# Robot joint servo motor with holding brake, resolver and helical pinion

**Who and why**
- A builder of six-axis industrial robots needs a motor for a main arm axis. It bolts onto an oil-filled gearbox and drives the first wheel directly.

**Performance**
- 5 N·m continuous at 4,000 rpm (2.1 kW) without a fan; 15 N·m peak; both directions.
- Pinion loads including shock: 2,750 N across the shaft, 930 N along it, either way.
- Holds at least 8 N·m with the supply off.
- Cogging below 0.1 N·m, for slow path work.
- Bearing life of 20,000 hours at rated load.
- Resolver replaceable without opening the motor.

**Size and mass**
- At most 9 kg.
- At most 220 mm behind the mounting face and 90 mm ahead of it, leads and plugs excluded.
- Inside a 160 mm circle about the shaft.

**Must fit**
- Gearbox: plain face, 100 H7 opening with a 2 mm chamfer, four M8 bolts on a 130 mm circle (bolts as IEC FF130; the opening is the gearbox's own).
- Wheel: face 64 to 78 mm ahead of the mounting face. Its pinion has 10 teeth, normal module 1.25, 20° pressure angle, 20° left-hand helix, profile shift 0.3.
- Cabinet: inverter 262 V, 16 A peak; brake supply 24 V; resolver board 7 V, 10 kHz.
- Harness: nine-way 5.08 mm power plug and DE-9 signal plug.
- The robot's own cover encloses the rear: four M5 screws on an 86 mm circle.

**Environment**
- Air 5 to 40 °C; gear oil up to 80 °C at the front; any mounting position. No oil may enter the motor.

**Business**
- 3,000 a year; factory cost aim €550.
- Built by an electric motor maker with its own metal shop. It has no gear grinder or hone, and no face-grooving tool.

# The design

## What the pinion does to the motor

Ten teeth of module 1.25 at 20° give a pitch diameter of 13.3 mm. At 15 N·m the tangential force is 15,000 / 6.65 = 2,255 N. With the radial part that makes 2,420 N across the shaft, and the helix adds 820 N along it. The brief's 2,750 and 930 N cover shock. The thrust reverses with the torque, so the shaft must be held both ways.

## Fitting into 220 mm

The wheel lies 64 to 78 mm ahead of the mounting face, so something has to reach into the gearbox. A plain flange with a long bare shaft would put the front bearing behind the face. I put the bearing, the seal and the front winding ends inside a 60 mm nose instead. The bearing's front face is then 40 mm ahead of the flange, and the motor ends 198.5 mm behind it. Moving everything back by those 40 mm would give 238.5 mm, over the limit.

The bearing's centre is 39.5 mm from the middle of the mesh, and the two bearings are 190 mm apart.

## Choosing the stator

The stator is 90 mm across and 90 mm long, with a 52 mm bore. Rated torque needs a shear of 5 / (2π × 0.026² × 0.09) = 13 kPa in the gap, moderate for a motor without a fan. Peak needs 39 kPa.

- An 80 mm stator scaled in proportion needs a stack of 114 mm for the same shear. Even with its shorter winding ends, the motor would use up the 220 mm behind the face.
- A 110 mm stator needs a barrel of about 119 mm, which runs into the bolt heads' seats. Its winding ends wouldn't fit the 100 mm opening.

I use six poles and 18 slots, with nine coils of 36 turns. Coils on single teeth, with nine slots, would have shorter ends, but each turn would link only 0.866 of the flux. Two 0.71 mm wires in parallel carry 5.3 A at 6.7 A/mm². I estimate 0.94 N·m per ampere hot and 255 V between lines at 4,000 rpm cold.

The sheets are 0.5 mm M400-50A, stamped and bonded with varnish. At 180 stator and 180 rotor sheets a motor, the dies see over a million parts a year.

## Keeping it smooth

With 18 slots, cogging repeats every 20°. The rotor core is three 30 mm packets, each turned 6.67° from the next, so their main cogging waves cancel. One sheet with three key notches serves all packets on one straight key. Slanted magnets would do the same job but are special parts.

Eighteen NdFeB magnets are glued on. At 4,000 rpm each pulls outward with 0.016 kg × 0.023 m × 419² = 65 N, and a glass band backs up the glue. The running gap is 0.6 mm.

## A pinion of its own

Teeth cut into the shaft would save a joint. But the tips are 16.3 mm across and the seal land beside them is 20 mm, so a hob would have no run-out. The teeth also want case-hardening steel, while the long shaft wants tempered steel.

The pinion is therefore a separate piece in 16MnCr5, hobbed from end to end. Its rear 21 mm is ground to a 14 mm shank and pressed 0.04 mm tight into the shaft. About 410 mm² of tooth lands at some 150 MPa and friction 0.15 carry roughly 60 N·m. With no gear grinder, the flanks stay as hardened.

The shaft is 42CrMo4. Its weakest section in bending is the hollow seal land at its step: (2,750 × 22 + 930 × 6.65) / 593 mm³ = 112 MPa.

## Which bearing takes the thrust

The front bearing is a 6305 and locates the shaft. A steel retainer clamps its outer ring; a collar and a shimmed circlip hold its inner ring. At rated torque it carries about 980 N across and 360 N along, preload included. The equivalent load is 0.56 × 980 + 1.95 × 360 = 1.25 kN, and (23.4 / 1.25)³ million turns last 27,000 hours.

Locating at the rear 6202 would keep the brake's gap steadier. With the thrust on it, that bearing would carry an equivalent 0.64 kN, preload included, and last about 8,000 hours, too few. It floats against a wave washer instead, and an O-ring in its seat stops creep.

## Brake and resolver

A bought 24 V permanent-magnet brake of 9 N·m sits inside the rear housing. A catalogue unit serves the cost aim better than our own magnet and coil. Its air gap depends on both housings, the shaft and the bearing play. Rather than tighten all those lengths, we gauge the open halves and choose a shim of 0.2 to 0.8 mm. The gap is at least 0.2 mm with the rotor pushed rearward and 0.45 mm at rest.

The resolver sits outside the rear face, under three clamps. It can be turned to set its zero, and replaced with the housings closed.

## Castings, and a groove we can't cut

Both housings are A356, gravity die cast. The pair is estimated at 1.65 kg; in iron it would weigh about 4.4 kg and take the motor past 9 kg. Cutting the main housing from 150 mm bar would start with 9 kg of aluminium, which the cost aim rules out. A sand core forms its long, straight room without draft, which leaves 4.5 mm of wall round the stator.

A 120 mm flange with full corners would measure about 169 mm across them, so they are turned to 147 mm.

The gearbox face is plain, so the motor brings the seal: a 107 × 3 mm O-ring round the pilot. Without a face-grooving tool, we cast the groove, lap its floor and face the flange to 2.3 ± 0.1 mm above it. The squeeze is 20 to 27%. An FKM lip seal closes the shaft opening, its lip toward the oil.

Left square, the machined edges could cut the hands of whoever lifts or fits the motor. The flange's face, the backs of its turned corners, the rim of the resolver's boss and the lug edge that stands bare at the joint are therefore chamfered. At the flange's flat sides the chamfer is only 0.3 mm, to spare the face outside the O-ring groove. The shop deburrs the rims of holes and spot faces, and the short edges beside them, by hand.

## Leads

Three phases, earth, two brake leads and two thermistor leads fill eight of the nine ways. They leave through one hole beside the resolver, where a snap-in bush takes any pull. Three thermistors in series, one in each phase, lie in the rear winding ends.

## Order of assembly

1. Wind and varnish the stator. Build the rotor on its shaft, with brake hub and rear bearing. Pressed on later, in the housing, the rear bearing could load the front bearing's balls.
2. Fit the front bearing and retainer into the warm nose, then bond in the stator.
3. Press the rotor in from the rear while a tube backs the front inner ring. Fit shim, circlip and seal from the front.
4. Gauge the brake, add its shim, and close the rear housing while drawing the leads out.
5. Fit the resolver, hold the rotor with direct current, set zero and clamp. Crimp on the plugs.

## Check against the brief

- **5 N·m at 4,000 rpm, no fan:** to be tested, for heat and voltage.
- **15 N·m peak:** to be tested. It needs 15 / 0.94 = 16 A, all that the inverter gives. That leaves nothing for saturation, so the torque at 16 A must be worked out before release; if it falls short, a larger inverter is needed, since a longer stack would raise the voltage too. I expect it only up to about 3,400 rpm; above that the inverter runs out of voltage. The buyer hasn't yet said whether that speed is enough.
- **Pinion loads:** to be tested. Bending is 112 MPa nominal in the shaft and no more than 263 MPa in the pinion's shank, counting only the core under the tooth roots. Fatigue with the press fit's own stress on top, tooth strength and flank wear are still open, to be calculated before any test.
- **Holding 8 N·m:** to be tested on a hot motor. The brake is rated at 9 N·m, and its magnet weakens with heat. If its maker's figure for that heat is under 8 N·m, a larger brake is needed.
- **Cogging:** to be tested.
- **Bearing life:** fatigue life met by calculation, 27,000 hours at the front bearing, the worse of the two. The grease's life in a hot motor is to be tested.
- **Resolver replacement:** met: its clamps, set screw and plug are all reached from outside.
- **Mass:** met by estimate, 7.6 kg.
- **Length:** met, 198.5 mm behind and 81 mm ahead.
- **160 mm circle:** met, 147 mm.
- **Cabinet:** brake and resolver supplies met by the bought units' ratings; the inverter as above.
- **Gearbox, wheel, harness and cover:** met, except that the order of the plugs' pins and the angles of the cover's screws are assumed and must be agreed. The pilot is 100 j6, with four 10 mm holes on 130 mm; the cover's four M5 threads lie on 86 mm. Full-height teeth run from 63 to 80.5 mm, past the wheel's 64 to 78 mm.
- **Oil tightness in any position, and temperature:** to be tested. Only 1.8 mm of face remains outside the O-ring groove at the flange's flat sides.
- **Cost:** not costed; parts and labour have yet to be added up against €550. The castings, the catalogue brake and the single rotor sheet serve it.

Weak spots still open: unground flanks may be noisier, and the buyer has yet to say what noise is allowed; the rear face isn't sealed until the robot's cover is on, so the motor must be kept dry until then.

design.py (build123d, millimetres) builds the pieces and their assembly, and ends with product, the parts list, where each made piece names the folder of its shop programs. Its other words: bodies: what moves as one, the first standing still; joins: how the copies of a body hold; joints: a tree, each at 0 in the pose drawn; cables: drawn only; order: each copy with the way it comes from, and how far; show: about six seconds of the product at work; stands: false if it is held, hung or bolted down; mounted: what a wall, door or bench holds; part_of: the larger machine; in_place: wound, tied or threaded where it sits; yearly: how many are made in a year; spec: the ratings, loads, sizes and flows of such a product; drives: what moves each axis; tolerances: datums, sizes and fits that matter, by piece. Part 1 of 2:

FILE: design.py
"""Robot joint servo motor: six poles, 90 x 90 stator, holding brake, resolver and helical pinion.

Round pieces are built about their own Z, which lies along the shaft. The housings and the shaft have Z = 0 in the
flange face, so every *_AT size is a place along the shaft, with the pinion toward plus.
"""
from functools import cache
from math import acos, atan, cos, degrees, pi, radians, sin, tan

from build123d import *


# Flange and nose
FLANGE_W, FLANGE_H, FLANGE_RIDGE, FLANGE_CORNER_D = 120, 118.5, 124, 147
FLANGE_THIN, FLANGE_THICK, FLANGE_STEP, FLANGE_STEP_D = 7.5, 11, 14, 108
BOLT_CIRCLE, BOLT_D, BOLT_SEAT_D, BOLT_SEAT_AT = 130, 10, 18, -10.6
PILOT_D, PILOT_L, PILOT_FOOT_R, FLANGE_CHAMFER = 100, 11, 1.5, 0.6
NOSE_D, NOSE_L, NOSE_R, NOSE_DRAFT = 99.4, 60, 6, 1
FACE_RING_D, FACE_RING_CORD, FACE_GROOVE_W, FACE_GROOVE_DEEP = 107, 3, 4, 2.3
AXIS_HEIGHT = FLANGE_RIDGE / 2
LEAD_IN = 0.5
EDGE_BREAK = 0.3  # on machined edges that a hand can reach

# Barrel, collars, pads and lugs
BARREL_D, COLLAR_D, COLLAR_L, COLLAR_SLOPE = 99, 106, 7, 4.5
JOINT_AT, REAR_AT = -132, -170
PAD_TOP, PAD_W, PAD_END_AT, PAD_DRAFT, PAD_SLOPE = 53.5, 57.5, -94, 3, 18
RIB_W = 10
LUG_L, FLUTE_D, FLUTE_BLEND, REAR_DRAFT = 11, 17, 2.5, 1.5
HOUSING_SCREWS = [(sx * 48.5, sy * 23.5) for sx in (-1, 1) for sy in (-1, 1)]
HOUSING_THREAD_L = 12
DOWEL_XY, DOWEL_D, DOWEL_L = (-49, 12), 3, 10
SPIGOT_D, SPIGOT_L, SPIGOT_GROOVE_D, SPIGOT_GROOVE_W, SPIGOT_GROOVE_AT = 94, 7, 91.6, 2.1, -129.5
PLATE_L, PLATE_W, PLATE_T, PLATE_R, PLATE_AT = 53, 25, 0.5, 1.5, -108
RIVET_PITCH, RIVET_D, PLATE_HOLE_D, RIVET_HOLE_L = 47, 2.4, 2.6, 8
LABEL_L, LABEL_AT, LABEL_FROM, LABEL_ARC, LABEL_T = 38, -54, -115, 66, 0.2

# Inside the nose
SEAL_D, SEAL_W, SEAL_AT = 38, 7, 50  # DIN 3760 seat
SEAL_LIP_D, SEAL_LIP_AT, BEARING_RELIEF_D = 35.5, 48, 54
FRONT_BEARING, FRONT_BEARING_AT = (25, 62, 17), 23  # ISO 15 size 6305
RING_PROUD = 0.2  # +-0.05: even the narrowest outer ring stands proud of its boss, so that the retainer clamps it
BOSS_D, BOSS_AT = 73, FRONT_BEARING_AT + RING_PROUD
NOSE_ROOM_D, NOSE_FLOOR_AT, NOSE_RIBS, NOSE_RIB_T = 87, 50, 4, 10
RETAINER_D, RETAINER_BORE, RETAINER_T, RETAINER_PILOT_L = 84, 54, 4, 2
RETAINER_CIRCLE, RETAINER_HOLE_D, RETAINER_SINK_D, RETAINER_THREAD_L = 73, 4.5, 9.2, 14  # ISO 10642 M4 heads
RETAINER_AT, RETAINER_ANGLES = FRONT_BEARING_AT - RETAINER_T, [k * 360 / NOSE_RIBS for k in range(NOSE_RIBS)]

# Rear face
REAR_BOSS_D, REAR_BOSS_AT = 67, -173
COVER_CIRCLE, COVER_ANGLES, COVER_THREAD_L = 86, (108, -126, -52, 52), 8
BRAKE_CIRCLE, BRAKE_ANGLES, BRAKE_SINK_D = 69, (0, 120, -120), 8
CLAMP_CIRCLE, CLAMP_ANGLES, CLAMP_W, CLAMP_T, CLAMP_R, CLAMP_HOLE_D = 60, (75, -165, -45), 8.5, 1.5, 0.8, 3.4
LEAD_HOLE_R, LEAD_HOLE_ANGLE, LEAD_HOLE_D, LEAD_SINK_D = 37.5, -19, 9, 11
LEAD_WALL_FROM, LEAD_WALL_TO, LEAD_EDGE = -169, -165.5, 0.3  # spot-faced on both sides for the strain relief bush

# Inside the rear housing
REAR_ROOM_D, REAR_FLOOR_AT, REAR_ROOM_DRAFT = 87, -165, 2
REAR_BEARING, REAR_BEARING_AT, WASHER_AT, REAR_HOLE_D = (15, 35, 11), -164, -166.2, 24
CREEP_GROOVE_D, CREEP_GROOVE_W, CREEP_GROOVE_AT = 37.5, 2, -160  # for an O-ring that keeps the floating outer ring from creeping
BRAKE_AT, BRAKE_PILOT_L, BRAKE_HEAD_AT, REAR_HUB_D, BRAKE_RIB_W = -153, 4, -159, 46, 12
GAP_SHIM_D, GAP_SHIM_BORE, GAP_SHIM_T, BRAKE_HOLE_D = 75.6, 40, 0.5, 4.5
BRAKE_SEAT_AT = BRAKE_AT - GAP_SHIM_T
BRAKE_DOWEL_R, BRAKE_DOWEL_ANGLE, BRAKE_LEAD_R, BRAKE_LEAD_HOLE_D = 27, BRAKE_ANGLES[1], 31, 9
EARTH_R, EARTH_ANGLE, EARTH_AT, EARTH_THREAD_L, EARTH_LUG_T, EARTH_WASHER_T = 30, -85, -160, 8, 0.8, 0.5

# Stator: 18 slots, one for each pole and phase
STATOR_D, STATOR_BORE, STACK_L, SHEET_T, STACK_FRONT_AT = 90, 52, 90, 0.5, -3
SHEETS, STACK_AT = round(STACK_L / SHEET_T), STACK_FRONT_AT - STACK_L
SLOTS, TOOTH_W, SLOT_GAP, TIP_AT, SLOT_FROM, SLOT_TO, SLOT_R = 18, 4.6, 2.2, 27, 27.6, 38, 1.5
STACK_NOTCH_D, STACK_NOTCH_ANGLE = 3, 50
LINER_T, LINER_OUT, WEDGE_T, WEDGE_LAP = 0.25, 3, 0.35, 3  # overhang and lap each give 3 of creepage to the iron
COILS, COIL_SPAN, BUNDLE_D = SLOTS // 2, 3 * 360 / SLOTS, 7.5  # 72 wires of 0.77 fill three quarters of the bundle
END_TURN = [(34, 0, 3.2), (35.5, 2, 7.5), (38.5, 10, 10.5), (38, 21, 13), (36, 27, 13.5), (31, 42, 14.5), (31, 51, 13.5), (31, 57, 10), (32.5, 60, 3.2)]  # radius, angle, height
COIL_START, SENSOR_ON, COIL_END, WRAP_FROM = 0.25, 0.36, 0.47, 0.5  # places along an end turn, from 0 to 1
WRAP_T, SENSOR_D, SENSOR_L, SENSOR_COILS = 0.25, 3, 8, range(COILS - 3, COILS)
LACE_ANGLE, LACE_ROUND, LACE_D, LACE_W, LACE_T = 9, ((37.8, 10.3), (31.4, 13.4)), 9.3, 1, 0.3  # radius and height of the two bundles that it ties
END_LINER_T, END_LINER_L = 0.35, 20

# Rotor: three packets, each turned a third of a slot against cogging
POLES, PACKETS, CORE_D, CORE_BORE, MAGNET_T, MAGNET_ARC, BAND_T = 6, 3, 43, 24, 3.5, 50, 0.4
PACKET_L, PACKET_TURN = STACK_L / PACKETS, 360 / SLOTS / PACKETS
CORE_RIB_W, CORE_RIB_H, CORE_RIB_R = 3.2, 1.2, 0.4
PACKET_ANGLES = [k * (360 / PACKETS + PACKET_TURN) for k in range(PACKETS)]  # each packet takes the key in another of its three notches
CORE_KEY_L, CORE_KEY_AT, CORE_NOTCH_W, CORE_NOTCH_R = 70, STACK_AT + STACK_L / 2, 6.05, 0.25
BALANCE_D, BALANCE_T = 49, 4

# Shaft and pinion
SHAFT_FRONT_AT, SHAFT_REAR_AT, SHAFT_TURN, SEAL_BORE = 61, -198.5, 133, 20
SHAFT_COLLAR_D, SHAFT_NECK_D, SHAFT_STEP_D, SHAFT_STEP_AT, SHAFT_STEP_R = 31, 23.5, 24.9, 49, 0.8
CLIP_T, CLIP_GROOVE_W, HUB_GROOVE_D, FRONT_GROOVE_D = 1.2, 1.3, 19, 23.9  # DIN 471 grooves
HUB_D, HUB_AT, HUB_L, KEY_W, KEY_L, KEY_DEEP, KEY_ROOM = 20, -118, 20, 6, 14, 3.5, 2.8  # DIN 6885 keyway
KEY_AT = HUB_AT - HUB_L / 2
HUB_SHIM_D, BEARING_SHIM_D, SHIM_T, RELIEF_W, RELIEF_DEEP = 28, 35, 0.5, 1, 0.2
FLAT_L, FLAT_DEEP = 4, 0.4  # under the resolver's set screw
RESOLVER_SLIP = 0.01  # journal g5, so that the set screw leaves the resolver's rotor running true
BEARING_TIGHT, SEAT_TIGHT, PLATE_TIGHT, PINION_TIGHT, KEY_TIGHT, SLIP, BOND = 0.007, 0.015, 0.04, 0.04, 0.02, 0.03, 0.04  # journals k5, front seat M7
TEETH, MODULE, HELIX, SHIFT, PRESSURE = 10, 1.25, -20, 0.3, 20
TIP_D, TIP_CHAMFER, PINION_L, PINION_TAPER_L, PINION_FOOT_R = 16.3, 0.5, 20, 2, 2  # the tips are shortened to a land of 0.8, three times the case's depth
PITCH_D = TEETH * MODULE / cos(radians(HELIX))
ROOT_D = PITCH_D - 2 * MODULE * (1.25 - SHIFT)
SHANK_D, SHANK_L, SOCKET_RELIEF_W = 14, 21, 1.5  # the socket ends before the bearing's seat begins
CENTRE_D, CENTRE_PILOT_D = 4.2, 2

# Brake and resolver
BRAKE_D, BRAKE_L, BRAKE_BORE, BRAKE_THREAD_L = 76, 25, 36, 8
LEAST_GAP, BEARING_TRAVEL = 0.2, 0.25  # the gap is shimmed with the rotor pushed rearward by the peak thrust, through the front bearing's own play
BRAKE_GAP = LEAST_GAP + BEARING_TRAVEL  # at rest; 0.6 when hot
GUARD_AT, GUARD_L, GUARD_T = -139, 19, 0.5
RESOLVER_D, RESOLVER_FLANGE_D, RESOLVER_FLANGE_T, RESOLVER_L, RESOLVER_BORE = 49.5, 52.4, 2.5, 23, 12.7  # size 21
RESOLVER_AT = REAR_BOSS_AT + RESOLVER_FLANGE_T - 0.2  # the flange stands proud of its recess: each clamp bears on it, and tips onto its heel on the boss
CLAMP_AT = RESOLVER_AT - RESOLVER_FLANGE_T
RESOLVER_CORE_D, RESOLVER_GAP_D, RESOLVER_HUB_D, RESOLVER_HUB_L, SET_SCREW_AT = 46, 32, 21.7, 27, -195.3
GROMMET_W, GROMMET_L, GROMMET_ANGLE = 6.5, 12.5, -177
RESOLVER_RING_W, RESOLVER_RING_T, RESOLVER_RING_GAP, RESOLVER_RING_ANGLE = 1, 0.6, 16, -15

# Plugs. They hang on their leads; in the robot a connection cover encloses them and seals the rear face
POWER_PLUG, POWER_PITCH, POWER_PLUG_AT = (19.5, 20, 32), 5.08, (-203, 28, 3)
POWER_PLUG_TURN, POWER_HOOD_L = 51, 9
POWER_SLEEVE_D, SIGNAL_SLEEVE_D = 7, 4.6
SLEEVE_START_AT = -161
SIGNAL_PLUG_AT, SIGNAL_PLUG_TURN = (-201.5, -7, 33.5), (-13, 0, -8)
SIGNAL_PINS = [(-1.42, 2.74 * k) for k in (-1, 0, 1)] + [(1.42, 2.74 * k) for k in (-1.5, -0.5, 0.5)]  # IEC 60807 DE-9
SIGNAL_WAYS = SIGNAL_PINS + [(-1.42, 2.74 * k) for k in (-2, 2)] + [(1.42, 2.74 * 1.5)]  # three stay empty

LOW = (Align.CENTER, Align.CENTER, Align.MIN)
HIGH = (Align.CENTER, Align.CENTER, Align.MAX)


def polar(r, angle):
    return r * cos(radians(angle)), r * sin(radians(angle))


def turned(points, radii=None):
    """A solid of revolution about Z from (radius, z) corners; radii rounds corners by their number."""
    with BuildPart() as part:
        with BuildSketch(Plane.XZ) as section:
            with BuildLine():
                Polyline(*points, close=True)
            make_face()
            for k, r in (radii or {}).items():
                fillet(section.vertices().sort_by_distance((*points[k], 0))[0], r)
        revolve(axis=Axis.Z)
    return part.part


def ring(outer, inner, z0, z1, edge=0):
    """A ring from z0 up to z1, with its edges chamfered."""
    with BuildPart() as part:
        with BuildSketch(Plane.XY.offset(z0)):
            Circle(outer / 2)
            Circle(inner / 2, mode=Mode.SUBTRACT)
        extrude(amount=z1 - z0)
        if edge:
            chamfer(part.edges().filter_by(GeomType.CIRCLE), edge)
    return part.part


def drilled(d, depth, thread=0, thread_depth=0, mouth=0.3):
    """A blind hole from z = 0 toward +Z with the drill's point; a thread stands at its major diameter."""
    top = max(d, thread) / 2
    steps = [(top, thread_depth), (d / 2, thread_depth)] if thread else []
    return turned([(0, 0), (top + mouth, 0), *([(top, mouth)] if mouth else []), *steps, (d / 2, depth), (0, depth + d / 2 / tan(radians(70)))])


# ---------------------------------------------------------------- main housing

def pad(side, y0, y1):
    """A raised pad or rib on the barrel, drafted toward its top, with a sloping front and rounded edges."""
    deep = 22
    wider, longer = deep * tan(radians(PAD_DRAFT)), deep * tan(radians(PAD_SLOPE))
    back = JOINT_AT - 6
    with BuildPart() as part:
        for x, more, end in ((PAD_TOP, 0, PAD_END_AT), (PAD_TOP - deep, wider, PAD_END_AT + longer)):
            with BuildSketch(Plane.YZ.offset(side * x)):
                with Locations(((y0 + y1) / 2, (back + end) / 2)):
                    Rectangle(y1 - y0 + 2 * more, end - back)
        loft(ruled=True)
        fillet([e for e in part.edges() if e.center().Z > back + 1 and abs(e.center().X) > PAD_TOP - deep + 1], 2)
    return part.part


def flange():
    """The flange: thin along the pad sides, thick under the bolts and along the parting, with a step round the barrel."""
    r, out = BARREL_D / 2, FLANGE_CORNER_D / 2 + 12
    with BuildSketch() as outline:
        w, h = FLANGE_W / 2, FLANGE_H / 2
        Polygon((w, h), (0, FLANGE_RIDGE / 2), (-w, h), (-w, -h), (0, -FLANGE_RIDGE / 2), (w, -h), align=None)
    with BuildPart() as thin:
        add(turned([(r - 3, 0), (out, 0), (out, 0.5 - FLANGE_THIN), (r, -FLANGE_THIN - 1), (r - 3, -FLANGE_THIN - 1.1)]))
        extrude(outline.sketch, amount=-20, mode=Mode.INTERSECT)
        fillet([e for e in thin.edges() if abs(abs(e.center().X) - w) < 0.01 and e.center().Z < 1 - FLANGE_THIN and e.length > 50], 1.5)
    with BuildPart() as thick:
        step = FLANGE_STEP_D / 2
        add(turned([(r - 2, -1), (out, -1), (out, 0.3 - FLANGE_THICK), (step + 0.5, -FLANGE_THICK - 1), (step - 0.3, 0.3 - FLANGE_STEP), (r + 0.4, -FLANGE_STEP),
                    (r - 0.5, -FLANGE_STEP - 3), (r - 2, -FLANGE_STEP - 3)], {3: 0.8, 4: 1.2, 5: 1.8}))
        extrude(outline.sketch, amount=-20, mode=Mode.INTERSECT)
        fillet([e for e in thick.edges() if abs(e.center().Y) > h and e.center().Z < 1 - FLANGE_THICK and 50 < e.length < 70], 1.5)
    with BuildPart() as recesses:
        for side in (-1, 1):
            for z, grow in ((-5, -3), (-20, 6)):
                with BuildSketch(Plane.XY.offset(z)):
                    Polygon(*[(side * x, y) for x, y in ((32, -6 - grow), (70, -63 - grow), (70, 63 + grow), (32, 6 + grow))][::side], align=None)
            loft(ruled=True)
    with BuildPart() as part:
        add(thick.part)
        add(recesses.part, mode=Mode.SUBTRACT)
        add(thin.part)
        Cylinder(FLANGE_CORNER_D / 2, 20, align=HIGH, mode=Mode.INTERSECT)
        # Blend from the barrel into the thin part and the step
        add(turned([(r - 1, -FLANGE_THIN), (r + 3.5, -FLANGE_THIN), (r + 3.5, -FLANGE_THIN - 0.8), (r, -FLANGE_THIN - 1.1), (r, -FLANGE_THIN - 5), (r - 1, -FLANGE_THIN - 5)], {3: 3}))
        # Blends along the slopes of the four bolt pads
        slopes = [f for f in part.faces() if abs(f.normal_at().Z) < 0.8 and abs(f.normal_at().X) > 0.3 and f.geom_type == GeomType.BSPLINE and f.area > 110]
        fillet([e for f in slopes for e in f.edges() if e.length > 10], 1.5)
    return part.part


@cache
def housing_skin():
    """The outside of the main housing as one solid body: nose, flange, barrel, collar, plate pad and two ribs."""
    r, collar = BARREL_D / 2, COLLAR_D / 2
    nose_end = NOSE_D / 2 - (NOSE_L - PILOT_L) * tan(radians(NOSE_DRAFT))
    with BuildPart() as part:
        add(turned([(0, JOINT_AT - 12), (r, JOINT_AT - 12), (r, -2), (0, -2)]), rotation=(0, 0, 90))
        for y in (PAD_W / 2 - RIB_W, -PAD_W / 2):
            add(pad(1, y, y + RIB_W))
            fillet([e for e in part.edges(Select.NEW) if e.center().Z > JOINT_AT - 5], 3)
        slope_end = JOINT_AT + COLLAR_L + COLLAR_SLOPE
        add(turned([(0, JOINT_AT - 12), (collar, JOINT_AT - 12), (collar, JOINT_AT + COLLAR_L), (r, slope_end), (r, slope_end + 3), (0, slope_end + 3)], {2: 3, 3: 4}), rotation=(0, 0, 90))
        add(pad(-1, -PAD_W / 2, PAD_W / 2))
        fillet([e for e in part.edges(Select.NEW) if e.center().Z > JOINT_AT - 5], 2.5)
        split(bisect_by=Plane.XY.offset(JOINT_AT))
        add(flange())
        pilot = PILOT_D / 2
        add(turned([(0, -3), (pilot + 2.5, -3), (pilot + 2.5, 0), (pilot, 0), (pilot, PILOT_L - 0.5), (NOSE_D / 2, PILOT_L), (nose_end, NOSE_L), (0, NOSE_L)], {3: PILOT_FOOT_R, 6: NOSE_R}))
    return part.part


@cache
def housing_room():
    """The cored room of the main housing. Four pockets leave the front bearing's boss, and the ribs that take the retainer's screws."""
    r, end = NOSE_ROOM_D / 2, BOSS_AT - RETAINER_PILOT_L
    with BuildPart() as part:
        with BuildSketch(Plane.XY.offset(end)) as pockets:
            Circle(r)
            Circle(BOSS_D / 2, mode=Mode.SUBTRACT)
            with PolarLocations(RETAINER_CIRCLE / 2, NOSE_RIBS):
                Rectangle(2 * (NOSE_ROOM_D - BOSS_D), NOSE_RIB_T, mode=Mode.SUBTRACT)
            fillet(pockets.vertices(), 3)
        extrude(amount=NOSE_FLOOR_AT - end)
        fillet(part.edges().group_by(Axis.Z)[-1], 2.5)
        with Locations((0, 0, end)):
            Cylinder(r, end - JOINT_AT + 3, align=HIGH)
    return part.part


def face_groove(above=0):
    """The O-ring's groove. The flange is faced to 2.3 +-0.1 above its lapped floor: the ring is squeezed 20 to 27%, and fills 80% at most."""
    # It is cast with drafted walls, since the shop has no face-grooving tool and no mill reaches it beside the nose
    lean, inner = tan(radians(3)), FACE_RING_D / 2 + 0.3  # the ring is stretched onto the inner wall
    outer, top = inner + FACE_GROOVE_W, above + FACE_GROOVE_DEEP
    return turned([(inner, -FACE_GROOVE_DEEP), (outer, -FACE_GROOVE_DEEP), (outer + top * lean, above), (inner - top * lean, above)], {0: 0.5, 1: 0.5})


STATOR_SEAT_D, RETAINER_SEAT_D = STATOR_D + 0.05, RETAINER_D + 0.3
FRONT_SEAT_D, REAR_SEAT_D = FRONT_BEARING[1] - SEAT_TIGHT, REAR_BEARING[1] + 0.02
FRONT_STOP_AT = FRONT_BEARING_AT + FRONT_BEARING[2]
SPIGOT_SEAT_AT = JOINT_AT + SPIGOT_L + 0.5


def make_main_housing():
    stator, seat, c = STATOR_SEAT_D / 2, FRONT_SEAT_D / 2, LEAD_IN
    with BuildPart() as part:
        add(housing_skin())
        add(housing_room(), mode=Mode.SUBTRACT)
        # Spigot seat with the O-ring's lead-in, and the stator seat
        add(turned([(0, JOINT_AT), (SPIGOT_D / 2 + 0.6, JOINT_AT), (SPIGOT_D / 2, JOINT_AT + 1.5), (SPIGOT_D / 2, SPIGOT_SEAT_AT), (stator + 1, SPIGOT_SEAT_AT),
                    (stator, SPIGOT_SEAT_AT + 1), (stator, STACK_FRONT_AT), (0, STACK_FRONT_AT)]), mode=Mode.SUBTRACT)
        # The retainer's pilot, bearing seat, room for the circlip, and seal seat
        pilot, top = RETAINER_SEAT_D / 2, BOSS_AT - RETAINER_PILOT_L
        add(turned([(0, top), (pilot + c, top), (pilot, top + c), (pilot, BOSS_AT), (seat + c, BOSS_AT), (seat, BOSS_AT + c), (seat, FRONT_STOP_AT),
                    (BEARING_RELIEF_D / 2, FRONT_STOP_AT), (BEARING_RELIEF_D / 2, SEAL_LIP_AT), (SEAL_LIP_D / 2, SEAL_LIP_AT), (SEAL_LIP_D / 2, SEAL_AT),
                    (SEAL_D / 2, SEAL_AT), (SEAL_D / 2, NOSE_L - 1.5), (SEAL_D / 2 + 0.9, NOSE_L), (0, NOSE_L)]), mode=Mode.SUBTRACT)
        with Locations(*[(*polar(RETAINER_CIRCLE / 2, a), BOSS_AT) for a in RETAINER_ANGLES]):
            add(drilled(3.3, RETAINER_THREAD_L + 2.5, 4, RETAINER_THREAD_L, 0), mode=Mode.SUBTRACT)
        add(face_groove(), mode=Mode.SUBTRACT)
        chamfer([e for e in part.edges().filter_by(GeomType.CIRCLE) if abs(e.radius - FLANGE_CORNER_D / 2) < 0.01 and abs(e.center().Z) < 0.01], FLANGE_CHAMFER)
        chamfer([e for e in part.edges().filter_by(GeomType.LINE) if abs(e.center().Z) < 0.01 and e.length > 30], EDGE_BREAK)
        # The backs of the turned corners, broken deep enough to take in the edge of each bolt's seat
        r, z = FLANGE_CORNER_D / 2, BOLT_SEAT_AT + EDGE_BREAK
        add(turned([(r + 1, z + 1), (r - 3, z - 3), (r + 1, z - 3)]), mode=Mode.SUBTRACT)
        with Locations((0, 0, BOLT_SEAT_AT)), PolarLocations(BOLT_CIRCLE / 2, 4, 45):
            Cylinder(BOLT_D / 2, 30, mode=Mode.SUBTRACT)
            Cylinder(BOLT_SEAT_D / 2, 5, align=HIGH, mode=Mode.SUBTRACT)
        with Locations(*[(x, y, JOINT_AT) for x, y in HOUSING_SCREWS]):
            add(drilled(4.2, HOUSING_THREAD_L + 3, 5, HOUSING_THREAD_L), mode=Mode.SUBTRACT)
        with Locations((*DOWEL_XY, JOINT_AT)):
            add(drilled(DOWEL_D - 0.01, DOWEL_L * 0.6 + 1), mode=Mode.SUBTRACT)
        with Locations(*[Location((-PAD_TOP, y, PLATE_AT), (0, 90, 0)) for y in (-RIVET_PITCH / 2, RIVET_PITCH / 2)]):
            add(drilled(RIVET_D, RIVET_HOLE_L, mouth=0), mode=Mode.SUBTRACT)
    return part.part


def make_bearing_retainer():
    """Clamps the front bearing's outer ring against its shoulder; z = 0 is the side of the screws' heads."""
    with BuildPart() as part:
        add(ring(RETAINER_D, RETAINER_BORE, 0, RETAINER_T))
        with Locations(*[Location(polar(RETAINER_CIRCLE / 2, a)) * Rot(180, 0, 0) for a in RETAINER_ANGLES]):
            CounterSinkHole(RETAINER_HOLE_D / 2, RETAINER_SINK_D / 2, counter_sink_angle=90)
    return part.part


# ---------------------------------------------------------------- rear housing

@cache
def rear_skin():
    """The outside of the rear housing: collar, two lugs, four screw flutes and the resolver's boss."""
    lean, lug_at = tan(radians(REAR_DRAFT)), JOINT_AT - LUG_L
    collar, r = COLLAR_D / 2, BARREL_D / 2 + 0.5
    with BuildPart() as part:
        with BuildSketch(Plane.XY.offset(lug_at)) as body:
            Circle(r)
            with Locations(*HOUSING_SCREWS):
                Circle(FLUTE_D / 2 - 0.5, mode=Mode.SUBTRACT)
            fillet([v for v in body.vertices() if abs(v.Y) > 1], FLUTE_BLEND)
        extrude(amount=REAR_AT - lug_at, taper=REAR_DRAFT)
        fillet(part.edges().group_by(Axis.Z)[0], 1)
        add(turned([(0, JOINT_AT), (collar, JOINT_AT), (collar - COLLAR_L * lean, JOINT_AT - COLLAR_L + 0.5), (r, lug_at), (0, lug_at)], {2: 3}))
        add(turned([(0, REAR_AT), (REAR_BOSS_D / 2 + 0.3, REAR_AT), (REAR_BOSS_D / 2, REAR_BOSS_AT), (0, REAR_BOSS_AT)]))
        with BuildSketch(Plane.XY.offset(JOINT_AT)):
            RectangleRounded(2 * PAD_TOP, PAD_W + 1, 2.5)
        extrude(amount=-LUG_L, taper=REAR_DRAFT)
    return part.part


def rear_boss(xy, d, top):
    with BuildPart() as part:
        with BuildSketch(Plane.XY.offset(top)):
            with Locations(xy):
                Circle(d / 2)
        extrude(amount=REAR_FLOOR_AT - 1 - top, taper=-3)
    return part.part


@cache
def rear_room(stock=0):
    """The cored room of the rear housing; stock stands on the faces that are machined."""
    lean, top = tan(radians(REAR_ROOM_DRAFT)), JOINT_AT + SPIGOT_L
    r, hub, seat = REAR_ROOM_D / 2, REAR_HUB_D / 2, BRAKE_SEAT_AT + stock
    with BuildPart() as part:
        add(turned([(0, top + 5), (r + 5 * lean, top + 5), (r - (top - REAR_FLOOR_AT) * lean, REAR_FLOOR_AT), (hub + 0.6, REAR_FLOOR_AT),
                    (hub + 0.6 - (seat - REAR_FLOOR_AT) * 0.05, seat), (0, seat)], {2: 2, 3: 2}))
        # Three ribs carry the brake, and a land on each centres it
        for angle in BRAKE_ANGLES:
            for z, inner, width in ((seat, hub - 2, BRAKE_RIB_W), (BRAKE_AT + BRAKE_PILOT_L, BRAKE_D / 2 - 1, BRAKE_RIB_W + 1)):
                with BuildSketch(Plane.XY.offset(z).rotated((0, 0, angle))):
                    with Locations((inner, 0)):
                        Rectangle(r + 3 - inner, width, align=(Align.MIN, Align.CENTER))
                extrude(amount=REAR_FLOOR_AT - 1 - z, taper=-3, mode=Mode.SUBTRACT)
        for angle in COVER_ANGLES:
            add(rear_boss(polar(COVER_CIRCLE / 2, angle), 10, BRAKE_AT - 2), mode=Mode.SUBTRACT)
        add(rear_boss(polar(EARTH_R, EARTH_ANGLE), 9, EARTH_AT), mode=Mode.SUBTRACT)
    return part.part


def make_rear_housing():
    top, spigot, seat, c = JOINT_AT + SPIGOT_L, (SPIGOT_D - SLIP) / 2, REAR_SEAT_D / 2, LEAD_IN
    pilot, pilot_top, groove_end = (BRAKE_D + SLIP) / 2, BRAKE_AT + BRAKE_PILOT_L, SPIGOT_GROOVE_AT + SPIGOT_GROOVE_W
    recess = (RESOLVER_FLANGE_D + SLIP) / 2
    with BuildPart() as part:
        add(rear_skin())
        # Spigot with its O-ring groove
        add(turned([(0, JOINT_AT), (spigot, JOINT_AT), (spigot, SPIGOT_GROOVE_AT), (SPIGOT_GROOVE_D / 2, SPIGOT_GROOVE_AT), (SPIGOT_GROOVE_D / 2, groove_end),
                    (spigot, groove_end), (spigot, top - c), (spigot - c, top), (0, top)]))
        add(rear_room(), mode=Mode.SUBTRACT)
        # Brake pilot, bearing seat, shaft hole and resolver recess
        add(turned([(0, pilot_top), (pilot + c, pilot_top), (pilot, pilot_top - c), (pilot, BRAKE_SEAT_AT), (seat + c, BRAKE_SEAT_AT), (seat, BRAKE_SEAT_AT - c),
                    (seat, WASHER_AT), (REAR_HOLE_D / 2, WASHER_AT), (REAR_HOLE_D / 2, RESOLVER_AT),
                    (recess, RESOLVER_AT), (recess, REAR_BOSS_AT + 0.6), (recess + 0.6, REAR_BOSS_AT), (0, REAR_BOSS_AT)]), mode=Mode.SUBTRACT)
        # Broken edges: the boss's rim, and the lug where it stands bare between the main housing's ribs
        rim = REAR_BOSS_D / 2 - EDGE_BREAK
        add(turned([(rim - 1, REAR_BOSS_AT - 1), (rim + 1, REAR_BOSS_AT - 1), (rim + 1, REAR_BOSS_AT + 1)]), mode=Mode.SUBTRACT)
        with Locations(Location((PAD_TOP, 0, JOINT_AT), (0, 45, 0))):
            Box(EDGE_BREAK * 2 ** 0.5, PAD_W, EDGE_BREAK * 2 ** 0.5, mode=Mode.SUBTRACT)
        with Locations((0, 0, CREEP_GROOVE_AT)):
            Cylinder(CREEP_GROOVE_D / 2, CREEP_GROOVE_W, align=LOW, mode=Mode.SUBTRACT)
        with Locations(Location((*polar(BRAKE_DOWEL_R, BRAKE_DOWEL_ANGLE), BRAKE_SEAT_AT), (180, 0, 0))):
            add(drilled(DOWEL_D - 0.01, DOWEL_L * 0.6 + 1), mode=Mode.SUBTRACT)
        with Locations(*[(x, y, JOINT_AT) for x, y in HOUSING_SCREWS]):
            Cylinder(5.5 / 2, LUG_L, align=HIGH, mode=Mode.SUBTRACT)
        with Locations(Location((*DOWEL_XY, JOINT_AT), (180, 0, 0))):
            add(drilled(DOWEL_D + 0.05, DOWEL_L * 0.4 + 2), mode=Mode.SUBTRACT)
        with Locations(*[(*polar(BRAKE_CIRCLE / 2, a), BRAKE_HEAD_AT) for a in BRAKE_ANGLES]):
            Cylinder(BRAKE_HOLE_D / 2, BRAKE_AT - BRAKE_HEAD_AT, align=LOW, mode=Mode.SUBTRACT)
            Cylinder(BRAKE_SINK_D / 2, 20, align=HIGH, mode=Mode.SUBTRACT)
        with Locations(*[(*polar(COVER_CIRCLE / 2, a), REAR_AT) for a in COVER_ANGLES]):
            add(drilled(4.2, COVER_THREAD_L + 2.5, 5, COVER_THREAD_L, 0), mode=Mode.SUBTRACT)
        with Locations(*[(*polar(CLAMP_CIRCLE / 2, a), REAR_BOSS_AT) for a in CLAMP_ANGLES]):
            Cylinder(3 / 2, REAR_FLOOR_AT - REAR_BOSS_AT + 0.5, align=LOW, mode=Mode.SUBTRACT)
        with Locations(Location((*polar(EARTH_R, EARTH_ANGLE), EARTH_AT), (180, 0, 0))):
            add(drilled(3.3, EARTH_THREAD_L + 2, 4, EARTH_THREAD_L, 0), mode=Mode.SUBTRACT)
        # Lead hole; its inner spot face runs up the wall and guides the leads to it
        with Locations(polar(LEAD_HOLE_R, LEAD_HOLE_ANGLE)):
            r, sink = LEAD_HOLE_D / 2, LEAD_SINK_D / 2
            add(turned([(0, REAR_BOSS_AT), (sink, REAR_BOSS_AT), (sink, LEAD_WALL_FROM), (r + LEAD_EDGE, LEAD_WALL_FROM), (r, LEAD_WALL_FROM + LEAD_EDGE), (r, LEAD_WALL_TO - LEAD_EDGE),
                        (r + LEAD_EDGE, LEAD_WALL_TO), (sink, LEAD_WALL_TO), (sink, top), (0, top)]), mode=Mode.SUBTRACT)
    return part.part


GAP_SHIM_HOLES = [*[(polar(BRAKE_CIRCLE / 2, a), BRAKE_HOLE_D) for a in BRAKE_ANGLES], (polar(BRAKE_DOWEL_R, BRAKE_DOWEL_ANGLE), DOWEL_D + 0.3),
                  (polar(BRAKE_LEAD_R, LEAD_HOLE_ANGLE), BRAKE_LEAD_HOLE_D), ((0, 0), GAP_SHIM_BORE)]


def make_gap_shim():
    """Lies under the brake's body and sets its air gap. It is made 0.2 to 0.8 thick, in steps of 0.05; the middle one is drawn."""
    with BuildPart() as part:
        with BuildSketch():
            Circle(GAP_SHIM_D / 2)
            for xy, d in GAP_SHIM_HOLES:
                with Locations(xy):
                    Circle(d / 2, mode=Mode.SUBTRACT)
        extrude(amount=GAP_SHIM_T)
    return part.part


# ---------------------------------------------------------------- stator

def slot_half(u, inset=0):
    """Half the width of a slot between parallel teeth, at u from the axis."""
    half = radians(180 / SLOTS)
    return u * tan(half) - (TOOTH_W / 2 + inset) / cos(half)


def slot_body(inset=0):
    """The part of a slot that the winding fills, along +X."""
    end = SLOT_TO - inset
    with BuildSketch() as sketch:
        Polygon((SLOT_FROM, -slot_half(SLOT_FROM, inset)), (end, -slot_half(end, inset)), (end, slot_half(end, inset)), (SLOT_FROM, slot_half(SLOT_FROM, inset)), align=None)
        fillet(sketch.vertices().group_by(Axis.X)[-1], SLOT_R - inset)
    return sketch.sketch


def slot_mouth():
    with BuildSketch() as sketch:
        Polygon((TIP_AT, -SLOT_GAP / 2), (SLOT_FROM, -slot_half(SLOT_FROM)), (SLOT_FROM, slot_half(SLOT_FROM)), (TIP_AT, SLOT_GAP / 2), align=None)
    return sketch.sketch


def slot_cap(inset=0):
    """The outline of a wedge: its back lies on the tooth tips, and its legs inside the liner."""
    knee, end = SLOT_FROM + 0.7 * inset, SLOT_FROM + WEDGE_LAP
    side = [(TIP_AT + inset, SLOT_GAP / 2 - inset / 2), (knee, slot_half(knee, LINER_T + inset)), (end, slot_half(end, LINER_T + inset))]
    with BuildSketch() as sketch:
        Polygon(*[(u, -v) for u, v in side], *side[::-1], align=None)
    return sketch.sketch


def make_stator_lamination():
    body, mouth = slot_body(), slot_mouth()
    with BuildPart() as part:
        with BuildSketch():
            Circle(STATOR_D / 2)
            Circle(STATOR_BORE / 2, mode=Mode.SUBTRACT)
            with PolarLocations(0, SLOTS):
                add(body, mode=Mode.SUBTRACT)
                add(mouth, mode=Mode.SUBTRACT)
            with PolarLocations(TIP_AT - 1, SLOTS):
                Rectangle(2, SLOT_GAP, mode=Mode.SUBTRACT)
            with Locations(polar(STATOR_D / 2, STACK_NOTCH_ANGLE)):
                Circle(STACK_NOTCH_D / 2, mode=Mode.SUBTRACT)  # lines up the sheets, and clocks the stack on its way into the barrel
        extrude(amount=SHEET_T)
    return part.part


def make_slot_liner():
    outside, inside = slot_body(), slot_body(LINER_T)
    with BuildPart() as part:
        with BuildSketch(Plane.XY.offset(-LINER_OUT)):
            add(outside)
            add(inside, mode=Mode.SUBTRACT)
        extrude(amount=STACK_L + 2 * LINER_OUT)
    return part.part


def make_slot_wedge():
    """A formed channel that closes the slot. It laps inside the liner, and stands out of the stack as far as the liner does."""
    outside, inside = slot_cap(), slot_cap(WEDGE_T)
    with BuildPart() as part:
        with BuildSketch(Plane.XY.offset(-LINER_OUT)):
            add(outside)
            add(inside, mode=Mode.SUBTRACT)
        extrude(amount=STACK_L + 2 * LINER_OUT)
    return part.part


# The middle line of a coil's rear end turn: an outer half, and an inner half that passes over the next coil. The front one is the same, turned over.
END_PATH = Spline(*[(*polar(r, a), -h) for r, a, h in END_TURN], tangents=[(0, 0, -1), (0, 0, 1)], tangent_scalars=(1, 1)).edge()
COIL_ENDS = [Location(), Pos(0, 0, STACK_L) * Rot(0, 0, COIL_SPAN) * Rot(180, 0, 0)]
SENSOR_PLANE = Plane(END_PATH @ SENSOR_ON, x_dir=(END_PATH % SENSOR_ON).cross(Vector(0, 0, 1)), z_dir=END_PATH % SENSOR_ON)
SENSOR_PLACE = Location(SENSOR_PLANE) * Pos(0, (BUNDLE_D - SENSOR_D) / 2 - 0.5, -SENSOR_L / 2)


@cache
def make_coil():
    """One of nine coils of 36 turns: two sides three slots apart, and two end turns."""
    room, wedge, inside = slot_body(LINER_T), slot_cap(), slot_cap(WEDGE_T)
    with BuildSketch() as side:
        add(room)
        add(wedge, mode=Mode.SUBTRACT)
        add(inside)
    with BuildPart() as end_turn:
        with BuildSketch(Plane(END_PATH @ 0, z_dir=END_PATH % 0)):
            Circle(BUNDLE_D / 2)
        sweep(path=END_PATH)
    with BuildPart() as part:
        with BuildSketch(Plane.XY.offset(-LINER_OUT - 0.5)):
            with Locations(Rot(0, 0, 0), Rot(0, 0, COIL_SPAN)):
                add(side.sketch)
        extrude(amount=STACK_L + 2 * LINER_OUT + 1)
        with Locations(*COIL_ENDS):
            add(end_turn.part)
    return part.part


def make_sensor_coil():
    """One coil of each phase: the wires of its rear end turn are parted, and a thermistor is bedded between them."""
    coil = make_coil()
    with BuildPart() as part:
        add(coil)
        with BuildSketch(Plane(SENSOR_PLACE)):
            with Locations((0, SENSOR_D / 2)):
                SlotCenterToCenter(SENSOR_D, SENSOR_D + 0.05, rotation=90)
        extrude(amount=SENSOR_L, mode=Mode.SUBTRACT)
    return part.part


def make_phase_paper():
    """Wrapped round the inner half of each end turn, so that it lies between the phases wherever two of them meet."""
    path = END_PATH.trim(WRAP_FROM, 0.985)
    with BuildPart() as part:
        with BuildSketch(Plane(path @ 0, z_dir=path % 0)):
            Circle(BUNDLE_D / 2 + WRAP_T + 0.02)
            Circle(BUNDLE_D / 2 + 0.02, mode=Mode.SUBTRACT)
        sweep(path=path)
    return part.part


def make_lacing():
    """Ties each end turn to its neighbour. The links and leads are laced down with them."""
    with BuildPart() as part:
        with BuildSketch(Plane.XZ.rotated((0, 0, LACE_ANGLE))):
            with BuildLine(mode=Mode.PRIVATE) as middle:
                Line(*[(r, -h) for r, h in LACE_ROUND])
            SlotArc(middle.edge(), LACE_D + 2 * LACE_T)
            SlotArc(middle.edge(), LACE_D, mode=Mode.SUBTRACT)
        extrude(amount=LACE_W / 2, both=True)
    return part.part


def make_end_liner():
    """Insulates the front end turns from the cored wall of the nose."""
    outer = NOSE_ROOM_D - 0.05
    return ring(outer, outer - 2 * END_LINER_T, 0, END_LINER_L)


def make_thermistor():
    with BuildPart() as part:
        Cylinder(SENSOR_D / 2, SENSOR_L, align=LOW)
        fillet(part.edges().filter_by(GeomType.CIRCLE), 0.8)
    return part.part


# ---------------------------------------------------------------- rotor

JOURNAL_D, REAR_JOURNAL_D, CORE_SEAT_D = FRONT_BEARING[0] + BEARING_TIGHT, REAR_BEARING[0] + BEARING_TIGHT, CORE_BORE - BOND
LAND_D, HUB_SEAT_D, RESOLVER_SEAT_D, BALANCE_BORE = SEAL_BORE - SLIP, HUB_D - SLIP, RESOLVER_BORE - RESOLVER_SLIP, CORE_SEAT_D - PLATE_TIGHT
CORE_STOP_AT, CORE_END_AT, REAR_STOP_AT = STACK_FRONT_AT + BALANCE_T, STACK_AT - BALANCE_T - 2, REAR_BEARING_AT + REAR_BEARING[2]
FRONT_CLIP_AT, HUB_CLIP_AT = FRONT_STOP_AT + SHIM_T, HUB_AT - HUB_L - SHIM_T - CLIP_T  # each shim holds its circlip against the groove's far wall
CLIP_GROOVES = [(FRONT_GROOVE_D, FRONT_CLIP_AT + CLIP_T - CLIP_GROOVE_W), (HUB_GROOVE_D, HUB_CLIP_AT)]
KEYWAYS = [(CORE_BORE, CORE_KEY_AT, CORE_KEY_L), (HUB_D, KEY_AT, KEY_L)]
SOCKET_AT, FLAT_R = SHAFT_FRONT_AT - SHANK_L, RESOLVER_SEAT_D / 2 - FLAT_DEEP
REAR_SHOULDERS = [(RESOLVER_SEAT_D, RESOLVER_AT), (REAR_JOURNAL_D, REAR_STOP_AT), (HUB_SEAT_D, HUB_AT), (CORE_SEAT_D, CORE_STOP_AT)]


def centre_hole():
    """A DIN 332 centre, from z = 0 toward +Z."""
    cone = (CENTRE_D - CENTRE_PILOT_D) / 2 / tan(radians(30))
    return turned([(0, 0), (CENTRE_D / 2, 0), (CENTRE_PILOT_D / 2, cone), (CENTRE_PILOT_D / 2, 4), (0, 4 + CENTRE_PILOT_D / 2 / tan(radians(70)))])

def make_shaft():
    """Both keyways and the resolver's flat lie toward +X, so that the resolver keeps its angle to the magnets."""
    c = LEAD_IN
    steps = [(0, SHAFT_FRONT_AT), (LAND_D - 1.2, SHAFT_FRONT_AT), (LAND_D, SHAFT_FRONT_AT - 1), (LAND_D, SHAFT_STEP_AT),  # seal land
             (SHAFT_STEP_D - 2 * c, SHAFT_STEP_AT), (SHAFT_STEP_D, SHAFT_STEP_AT - 2 * c), (SHAFT_STEP_D, FRONT_CLIP_AT),
             (JOURNAL_D, FRONT_CLIP_AT), (JOURNAL_D, FRONT_BEARING_AT),  # front bearing
             (SHAFT_COLLAR_D - 2 * c, FRONT_BEARING_AT), (SHAFT_COLLAR_D, FRONT_BEARING_AT - c), (SHAFT_COLLAR_D, CORE_STOP_AT),
             (CORE_SEAT_D, CORE_STOP_AT), (CORE_SEAT_D, CORE_END_AT + 1), (SHAFT_NECK_D, CORE_END_AT), (SHAFT_NECK_D, HUB_AT),  # rotor core
             (HUB_SEAT_D, HUB_AT), (HUB_SEAT_D, REAR_STOP_AT + c), (HUB_SEAT_D - 2 * c, REAR_STOP_AT),  # brake hub
             (REAR_JOURNAL_D, REAR_STOP_AT), (REAR_JOURNAL_D, RESOLVER_AT + c), (REAR_JOURNAL_D - 2 * c, RESOLVER_AT),  # rear bearing
             (RESOLVER_SEAT_D, RESOLVER_AT), (RESOLVER_SEAT_D, SHAFT_REAR_AT + c), (RESOLVER_SEAT_D - 2 * c, SHAFT_REAR_AT), (0, SHAFT_REAR_AT)]
    with BuildPart() as part:
        add(turned([(d / 2, z) for d, z in steps], {3: SHAFT_STEP_R}))
        for d, z in CLIP_GROOVES:
            add(ring(d + 3, d, z, z + CLIP_GROOVE_W), mode=Mode.SUBTRACT)
        # Reliefs for the grinding wheel
        for d, z in [(JOURNAL_D, FRONT_BEARING_AT), *((d, z - RELIEF_W) for d, z in REAR_SHOULDERS)]:
            add(ring(d + 1, d - 2 * RELIEF_DEEP, z, z + RELIEF_W), mode=Mode.SUBTRACT)
        # The pinion's socket: the shank stops on its floor
        r, relief = SHANK_D / 2, SOCKET_AT + SOCKET_RELIEF_W
        add(turned([(0, SHAFT_FRONT_AT), (r + c, SHAFT_FRONT_AT), (r, SHAFT_FRONT_AT - c), (r, relief), (r + RELIEF_DEEP, relief), (r + RELIEF_DEEP, SOCKET_AT), (0, SOCKET_AT)]), mode=Mode.SUBTRACT)
        with Locations((0, 0, SHAFT_REAR_AT)):
            add(centre_hole(), mode=Mode.SUBTRACT)
        for d, z, length in KEYWAYS:
            with BuildSketch(Plane.YZ.offset(d / 2 - KEY_DEEP)):
                with Locations((0, z)):
                    SlotOverall(length, KEY_W - KEY_TIGHT, rotation=90)
            extrude(amount=KEY_W, mode=Mode.SUBTRACT)
        with Locations((FLAT_R, 0, SET_SCREW_AT)):
            Box(1, RESOLVER_BORE, FLAT_L, align=(Align.MIN, Align.CENTER, Align.CENTER), mode=Mode.SUBTRACT)
    return part.part


def pinion_section():
    """The transverse section of the involute teeth."""
    angle = atan(tan(radians(PRESSURE)) / cos(radians(HELIX)))
    base = PITCH_D / 2 * cos(angle)
    at_base = (pi / 2 + 2 * SHIFT * tan(radians(PRESSURE))) / TEETH + tan(angle) - angle
    tip = TIP_D / 2 + 0.1  # the blank's rim trims the tips
    radii = [base + (tip - base) * (k / 5) ** 1.5 for k in range(6)]
    flank = [(r, degrees(at_base - tan(acos(base / r)) + acos(base / r))) for r in radii]
    foot, pitch = flank[0][1], 360 / TEETH
    with BuildSketch() as sketch:
        with BuildLine():
            for k in range(TEETH):
                a = k * pitch
                Spline(*[polar(r, a - half) for r, half in flank])
                Line(polar(tip, a - flank[-1][1]), polar(tip, a + flank[-1][1]))
                Spline(*[polar(r, a + half) for r, half in flank])
                root = [polar(ROOT_D / 2, a + turn) for turn in (foot, pitch / 2, pitch - foot)]
                Line(polar(base, a + foot), root[0])
                ThreePointArc(*root)
                Line(root[2], polar(base, a + pitch - foot))
        make_face()
        fillet([v for v in sketch.vertices() if Vector(v).length < ROOT_D / 2 + 0.01], 0.38 * MODULE)
    return sketch.sketch.face()


def make_pinion():
    """The tips taper down to a shank that is thicker than the root, so there is no neck or shoulder. The hob runs on through the shank, whose ten lands are pressed into the shaft."""
    length, shank, tip = SHANK_L + PINION_L, (SHANK_D + PINION_TIGHT) / 2, TIP_D / 2
    twist = degrees(length * tan(radians(HELIX)) / (PITCH_D / 2))
    teeth = Solid.extrude_linear_with_rotation(pinion_section(), (0, 0, 0), (0, 0, length), twist)
    with BuildPart() as part:
        add(turned([(0, -SHANK_L), (shank - 0.4, -SHANK_L), (shank, 1 - SHANK_L), (shank, 0), (tip, PINION_TAPER_L), (tip, PINION_L - TIP_CHAMFER),
                    (tip - TIP_CHAMFER, PINION_L), (0, PINION_L)], {3: PINION_FOOT_R}))
        with Locations((0, 0, -SHANK_L)):
            add(teeth, mode=Mode.INTERSECT)
        with Locations((0, 0, -SHANK_L), Location((0, 0, PINION_L), (180, 0, 0))):
            add(centre_hole(), mode=Mode.SUBTRACT)
    return part.part


def make_rotor_lamination():
    with BuildPart() as part:
        with BuildSketch():
            Circle(CORE_D / 2)
            with PolarLocations(CORE_D / 2, POLES, 180 / POLES):
                RectangleRounded(2 * CORE_RIB_H, CORE_RIB_W, CORE_RIB_R)  # ribs that space the magnets
            Circle(CORE_BORE / 2, mode=Mode.SUBTRACT)
            with Locations(*[Rot(0, 0, -a) * Pos(CORE_BORE / 2, 0) for a in PACKET_ANGLES]):
                RectangleRounded(2 * KEY_ROOM, CORE_NOTCH_W, CORE_NOTCH_R, mode=Mode.SUBTRACT)
        extrude(amount=SHEET_T)
    return part.part


def make_magnet():
    with BuildPart() as part:
        with BuildSketch(Plane.XZ.rotated((0, 0, -MAGNET_ARC / 2))):
            with Locations((CORE_D / 2 + 0.03, 0)):
                Rectangle(MAGNET_T - 0.03, PACKET_L, align=(Align.MIN, Align.MIN))
        revolve(axis=Axis.Z, revolution_arc=MAGNET_ARC)
    return part.part


def make_band():
    return ring(CORE_D + 2 * (MAGNET_T + BAND_T), CORE_D + 2 * MAGNET_T, 0, STACK_L)


def make_balancing_plate():
    return ring(BALANCE_D, BALANCE_BORE, 0, BALANCE_T, LEAD_IN)


def make_shim(outer, bore):
    """DIN 988. Its thickness is chosen so that the circlip leaves no end play."""
    return ring(outer, bore + 0.07, 0, SHIM_T)


def make_key(length):
    with BuildPart() as part:
        with BuildSketch(Plane.YZ):
            SlotOverall(length, KEY_W, rotation=90)
        extrude(amount=KEY_W)
    return part.part


# ---------------------------------------------------------------- bearings, seals and clips

def make_inner_ring(bore, outside, width):
    with BuildPart() as part:
        add(ring(bore + 0.32 * (outside - bore), bore, 0, width, 0.3))
        with Locations((0, 0, width / 2)):
            Torus((bore + outside) / 4, 0.15 * (outside - bore) + 0.02, mode=Mode.SUBTRACT)
    return part.part


def make_outer_ring(bore, outside, width):
    """With the shields, and the track of the balls that runs in the inner ring's groove."""
    with BuildPart() as part:
        add(ring(outside, bore + 0.32 * (outside - bore) + 0.2, 0, width, 0.3))
        with Locations((0, 0, width / 2)):
            Torus((bore + outside) / 4, 0.15 * (outside - bore))
    return part.part


def make_circlip(groove, width):
    """DIN 471: an open ring with two eyes."""
    with BuildPart() as part:
        with BuildSketch():
            with Locations((-width * 0.2, 0)):
                Circle(groove / 2 + width * 0.8)
            Circle(groove / 2, mode=Mode.SUBTRACT)
            with Locations(*[polar(groove / 2 + 2.3, a) for a in (-14, 14)]):
                Circle(2.1)
                Circle(1, mode=Mode.SUBTRACT)
            Polygon((0, 0), polar(groove, -11), polar(groove, 11), align=None, mode=Mode.SUBTRACT)
        extrude(amount=CLIP_T)
    return part.part


def make_wave_washer():
    """Three waves, 3.3 high when free: 80 N once it has taken up the play of both bearings. It is drawn 0.3 into the bearing. The seat's O-ring keeps it from falling out."""
    thick, high = 0.5, REAR_BEARING_AT - WASHER_AT + 0.3
    with BuildPart() as part:
        rims = [Edge.make_spline([(*polar(r, a), (high - thick) * (1 - cos(radians(3 * a))) / 2) for a in range(0, 360, 15)], periodic=True) for r in (14.4, 17.4)]
        add(Solid.extrude(Face.make_surface_from_curves(*rims), (0, 0, thick)))
    return part.part


def make_lip_seal():
    """Its open side and lip face the gear oil. Rim and lip are drawn free, into the bore and the shaft."""
    r, out = LAND_D / 2, SEAL_D / 2 + 0.1
    return turned([(r + 0.3, 0), (out - 0.5, 0), (out, 0.8), (out, SEAL_W), (out - 2, SEAL_W), (out - 2.3, 2), (r + 3, 2), (r + 2.4, 4), (r + 3, 5.2), (r + 2, 6.3),
                   (r + 0.6, 6.3), (r - 0.3, 5.3), (r - 0.3, 4.9), (r + 1, 2), (r + 0.3, 0.8)], {5: 0.8, 6: 0.8})


def make_o_ring(bore, cord):
    with BuildPart() as part:
        Torus((bore + cord) / 2, cord / 2)
    return part.part


# ---------------------------------------------------------------- brake and resolver

def make_brake_body():
    """Magnet, coil and both poles; z = 0 is its mounting face. The rear bearing passes through its bore."""
    r, bore = BRAKE_D / 2, BRAKE_BORE / 2
    with BuildPart() as part:
        add(turned([(bore + LEAD_IN, 0), (r - LEAD_IN, 0), (r, LEAD_IN), (r, 10), (r - 0.6, 10), (r - 0.6, 13), (r, 13), (r, BRAKE_L - 1), (r - 1, BRAKE_L), (r - 7, BRAKE_L),
                    (r - 7, BRAKE_L - 2), (bore + 6, BRAKE_L - 2), (bore + 6, BRAKE_L), (bore, BRAKE_L), (bore, LEAD_IN)]))
        with Locations(*[polar(BRAKE_CIRCLE / 2, a) for a in BRAKE_ANGLES]):
            Cylinder(2, BRAKE_THREAD_L, align=LOW, mode=Mode.SUBTRACT)
        with Locations(polar(BRAKE_DOWEL_R, BRAKE_DOWEL_ANGLE)):
            add(drilled(DOWEL_D + 0.1, DOWEL_L / 2), mode=Mode.SUBTRACT)
    return part.part


def make_brake_hub():
    """Hub, flat spring and armature, riveted together and drawn released; z = 0 bears on the shaft's shoulder."""
    face, bore = BRAKE_AT + BRAKE_L + BRAKE_GAP - HUB_AT, HUB_D / 2
    with BuildPart() as part:
        add(turned([(bore + LEAD_IN, 0), (17, 0), (18, -1.5), (31, -1.5), (31, face + 4.5), (29, face + 4.5), (29, face + 4), (BRAKE_D / 2 - 1, face + 4), (BRAKE_D / 2 - 1, face),
                    (BRAKE_BORE / 2, face), (BRAKE_BORE / 2, face + 4), (15, face + 4), (15, -HUB_L), (bore, -HUB_L), (bore, -LEAD_IN)]))
        with Locations((HUB_D / 2, 0, -HUB_L / 2)):
            Box(2 * KEY_ROOM, KEY_W + 0.02, HUB_L, mode=Mode.SUBTRACT)
        with Locations((0, 0, -1.5)), PolarLocations(25, 3, 60):
            Cylinder(2.5, 1.2, align=LOW)
    return part.part


def make_lead_guard():
    """Stands out over the armature, and keeps the leads off it."""
    bore = BRAKE_D + 0.05
    return ring(bore + 2 * GUARD_T, bore, 0, GUARD_L)


def grommet_slot(width, length):
    with BuildPart() as part:
        with BuildSketch(Plane.YZ.rotated((0, 0, GROMMET_ANGLE)).offset(RESOLVER_GAP_D / 2 + 3)):
            with Locations((0, -RESOLVER_L)):
                RectangleRounded(width, 2 * length, 1.5)
        extrude(amount=10)
    return part.part


def make_resolver_case():
    """z = 0 is the mounting face."""
    r, lip = RESOLVER_D / 2, RESOLVER_FLANGE_T
    with BuildPart() as part:
        add(turned([(RESOLVER_CORE_D / 2, 0), (RESOLVER_FLANGE_D / 2 - 0.3, 0), (RESOLVER_FLANGE_D / 2, -0.3), (RESOLVER_FLANGE_D / 2, -lip), (r, -lip),
                    (r, LEAD_IN - RESOLVER_L), (r - LEAD_IN, -RESOLVER_L), (RESOLVER_CORE_D / 2, -RESOLVER_L)]))
        add(grommet_slot(GROMMET_W, GROMMET_L), mode=Mode.SUBTRACT)
    return part.part


def make_resolver_grommet():
    with BuildPart() as part:
        add(ring(RESOLVER_D + 0.8, RESOLVER_CORE_D, -RESOLVER_L, 0))
        add(grommet_slot(GROMMET_W, GROMMET_L), mode=Mode.INTERSECT)
        with BuildSketch(Plane.YZ.rotated((0, 0, GROMMET_ANGLE))):
            with Locations((0, GROMMET_L - RESOLVER_L - 4.8)):
                SlotOverall(7.5, 4, rotation=90)
        extrude(amount=RESOLVER_D, mode=Mode.SUBTRACT)
    return part.part


def make_resolver_stator():
    return ring(RESOLVER_CORE_D, RESOLVER_GAP_D, 1 - RESOLVER_L, -1)


def make_resolver_ring():
    """The open ring that keeps the resolver's stator in its case."""
    with BuildPart() as part:
        with BuildSketch(Plane.XZ.rotated((0, 0, RESOLVER_RING_ANGLE + RESOLVER_RING_GAP / 2))):
            with Locations((RESOLVER_CORE_D / 2, 1 - RESOLVER_L)):
                Rectangle(RESOLVER_RING_W, RESOLVER_RING_T, align=(Align.MAX, Align.MAX))
        revolve(axis=Axis.Z, revolution_arc=360 - RESOLVER_RING_GAP)
    return part.part


def make_resolver_rotor():
    return ring(RESOLVER_GAP_D - 0.8, RESOLVER_HUB_D, 1 - RESOLVER_L, -1)


def make_resolver_hub():
    with BuildPart() as part:
        add(ring(RESOLVER_HUB_D, RESOLVER_BORE, -RESOLVER_HUB_L, 0, 0.3))
        with BuildSketch(Plane.YZ):
            with Locations((0, SET_SCREW_AT - RESOLVER_AT)):
                Circle(1.5)
        extrude(amount=RESOLVER_HUB_D, mode=Mode.SUBTRACT)
    return part.part


CLAMP_REACH = (CLAMP_CIRCLE - RESOLVER_D) / 2 - 0.25


def make_resolver_clamp():
    with BuildPart() as part:
        with BuildSketch() as sketch:
            Rectangle(CLAMP_REACH, CLAMP_W, align=(Align.MAX, Align.CENTER))
            fillet(sketch.vertices().group_by(Axis.X)[0], CLAMP_R)
            Circle(CLAMP_W / 2)
            Circle(CLAMP_HOLE_D / 2, mode=Mode.SUBTRACT)
        extrude(amount=CLAMP_T)
    return part.part


# ---------------------------------------------------------------- plate, plugs and fasteners

def make_rating_plate():
    with BuildPart() as part:
        with BuildSketch():
            RectangleRounded(PLATE_L, PLATE_W, PLATE_R)
            with GridLocations(RIVET_PITCH, 0, 2, 1):
                Circle(PLATE_HOLE_D / 2, mode=Mode.SUBTRACT)
        extrude(amount=PLATE_T)
    return part.part


def make_rivet():
    r = RIVET_D / 2 + 0.01  # as set, swollen in its hole
    return turned([(0.7, -5), (r, -5), (r, 0), (2.5, 0), (2.5, 0.4), (1.8, 1), (0.7, 1)], {5: 1})


def make_label():
    with BuildPart() as part:
        with BuildSketch(Plane.XZ):
            with Locations((BARREL_D / 2, 0)):
                Rectangle(LABEL_T, LABEL_L, align=(Align.MIN, Align.MIN))
        revolve(axis=Axis.Z, revolution_arc=LABEL_ARC)
    return part.part


POWER_WAYS = [(POWER_PITCH * i, POWER_PITCH * j) for j in (-1, 0, 1) for i in (-1, 0, 1)]
POWER_PIN_AT = 14
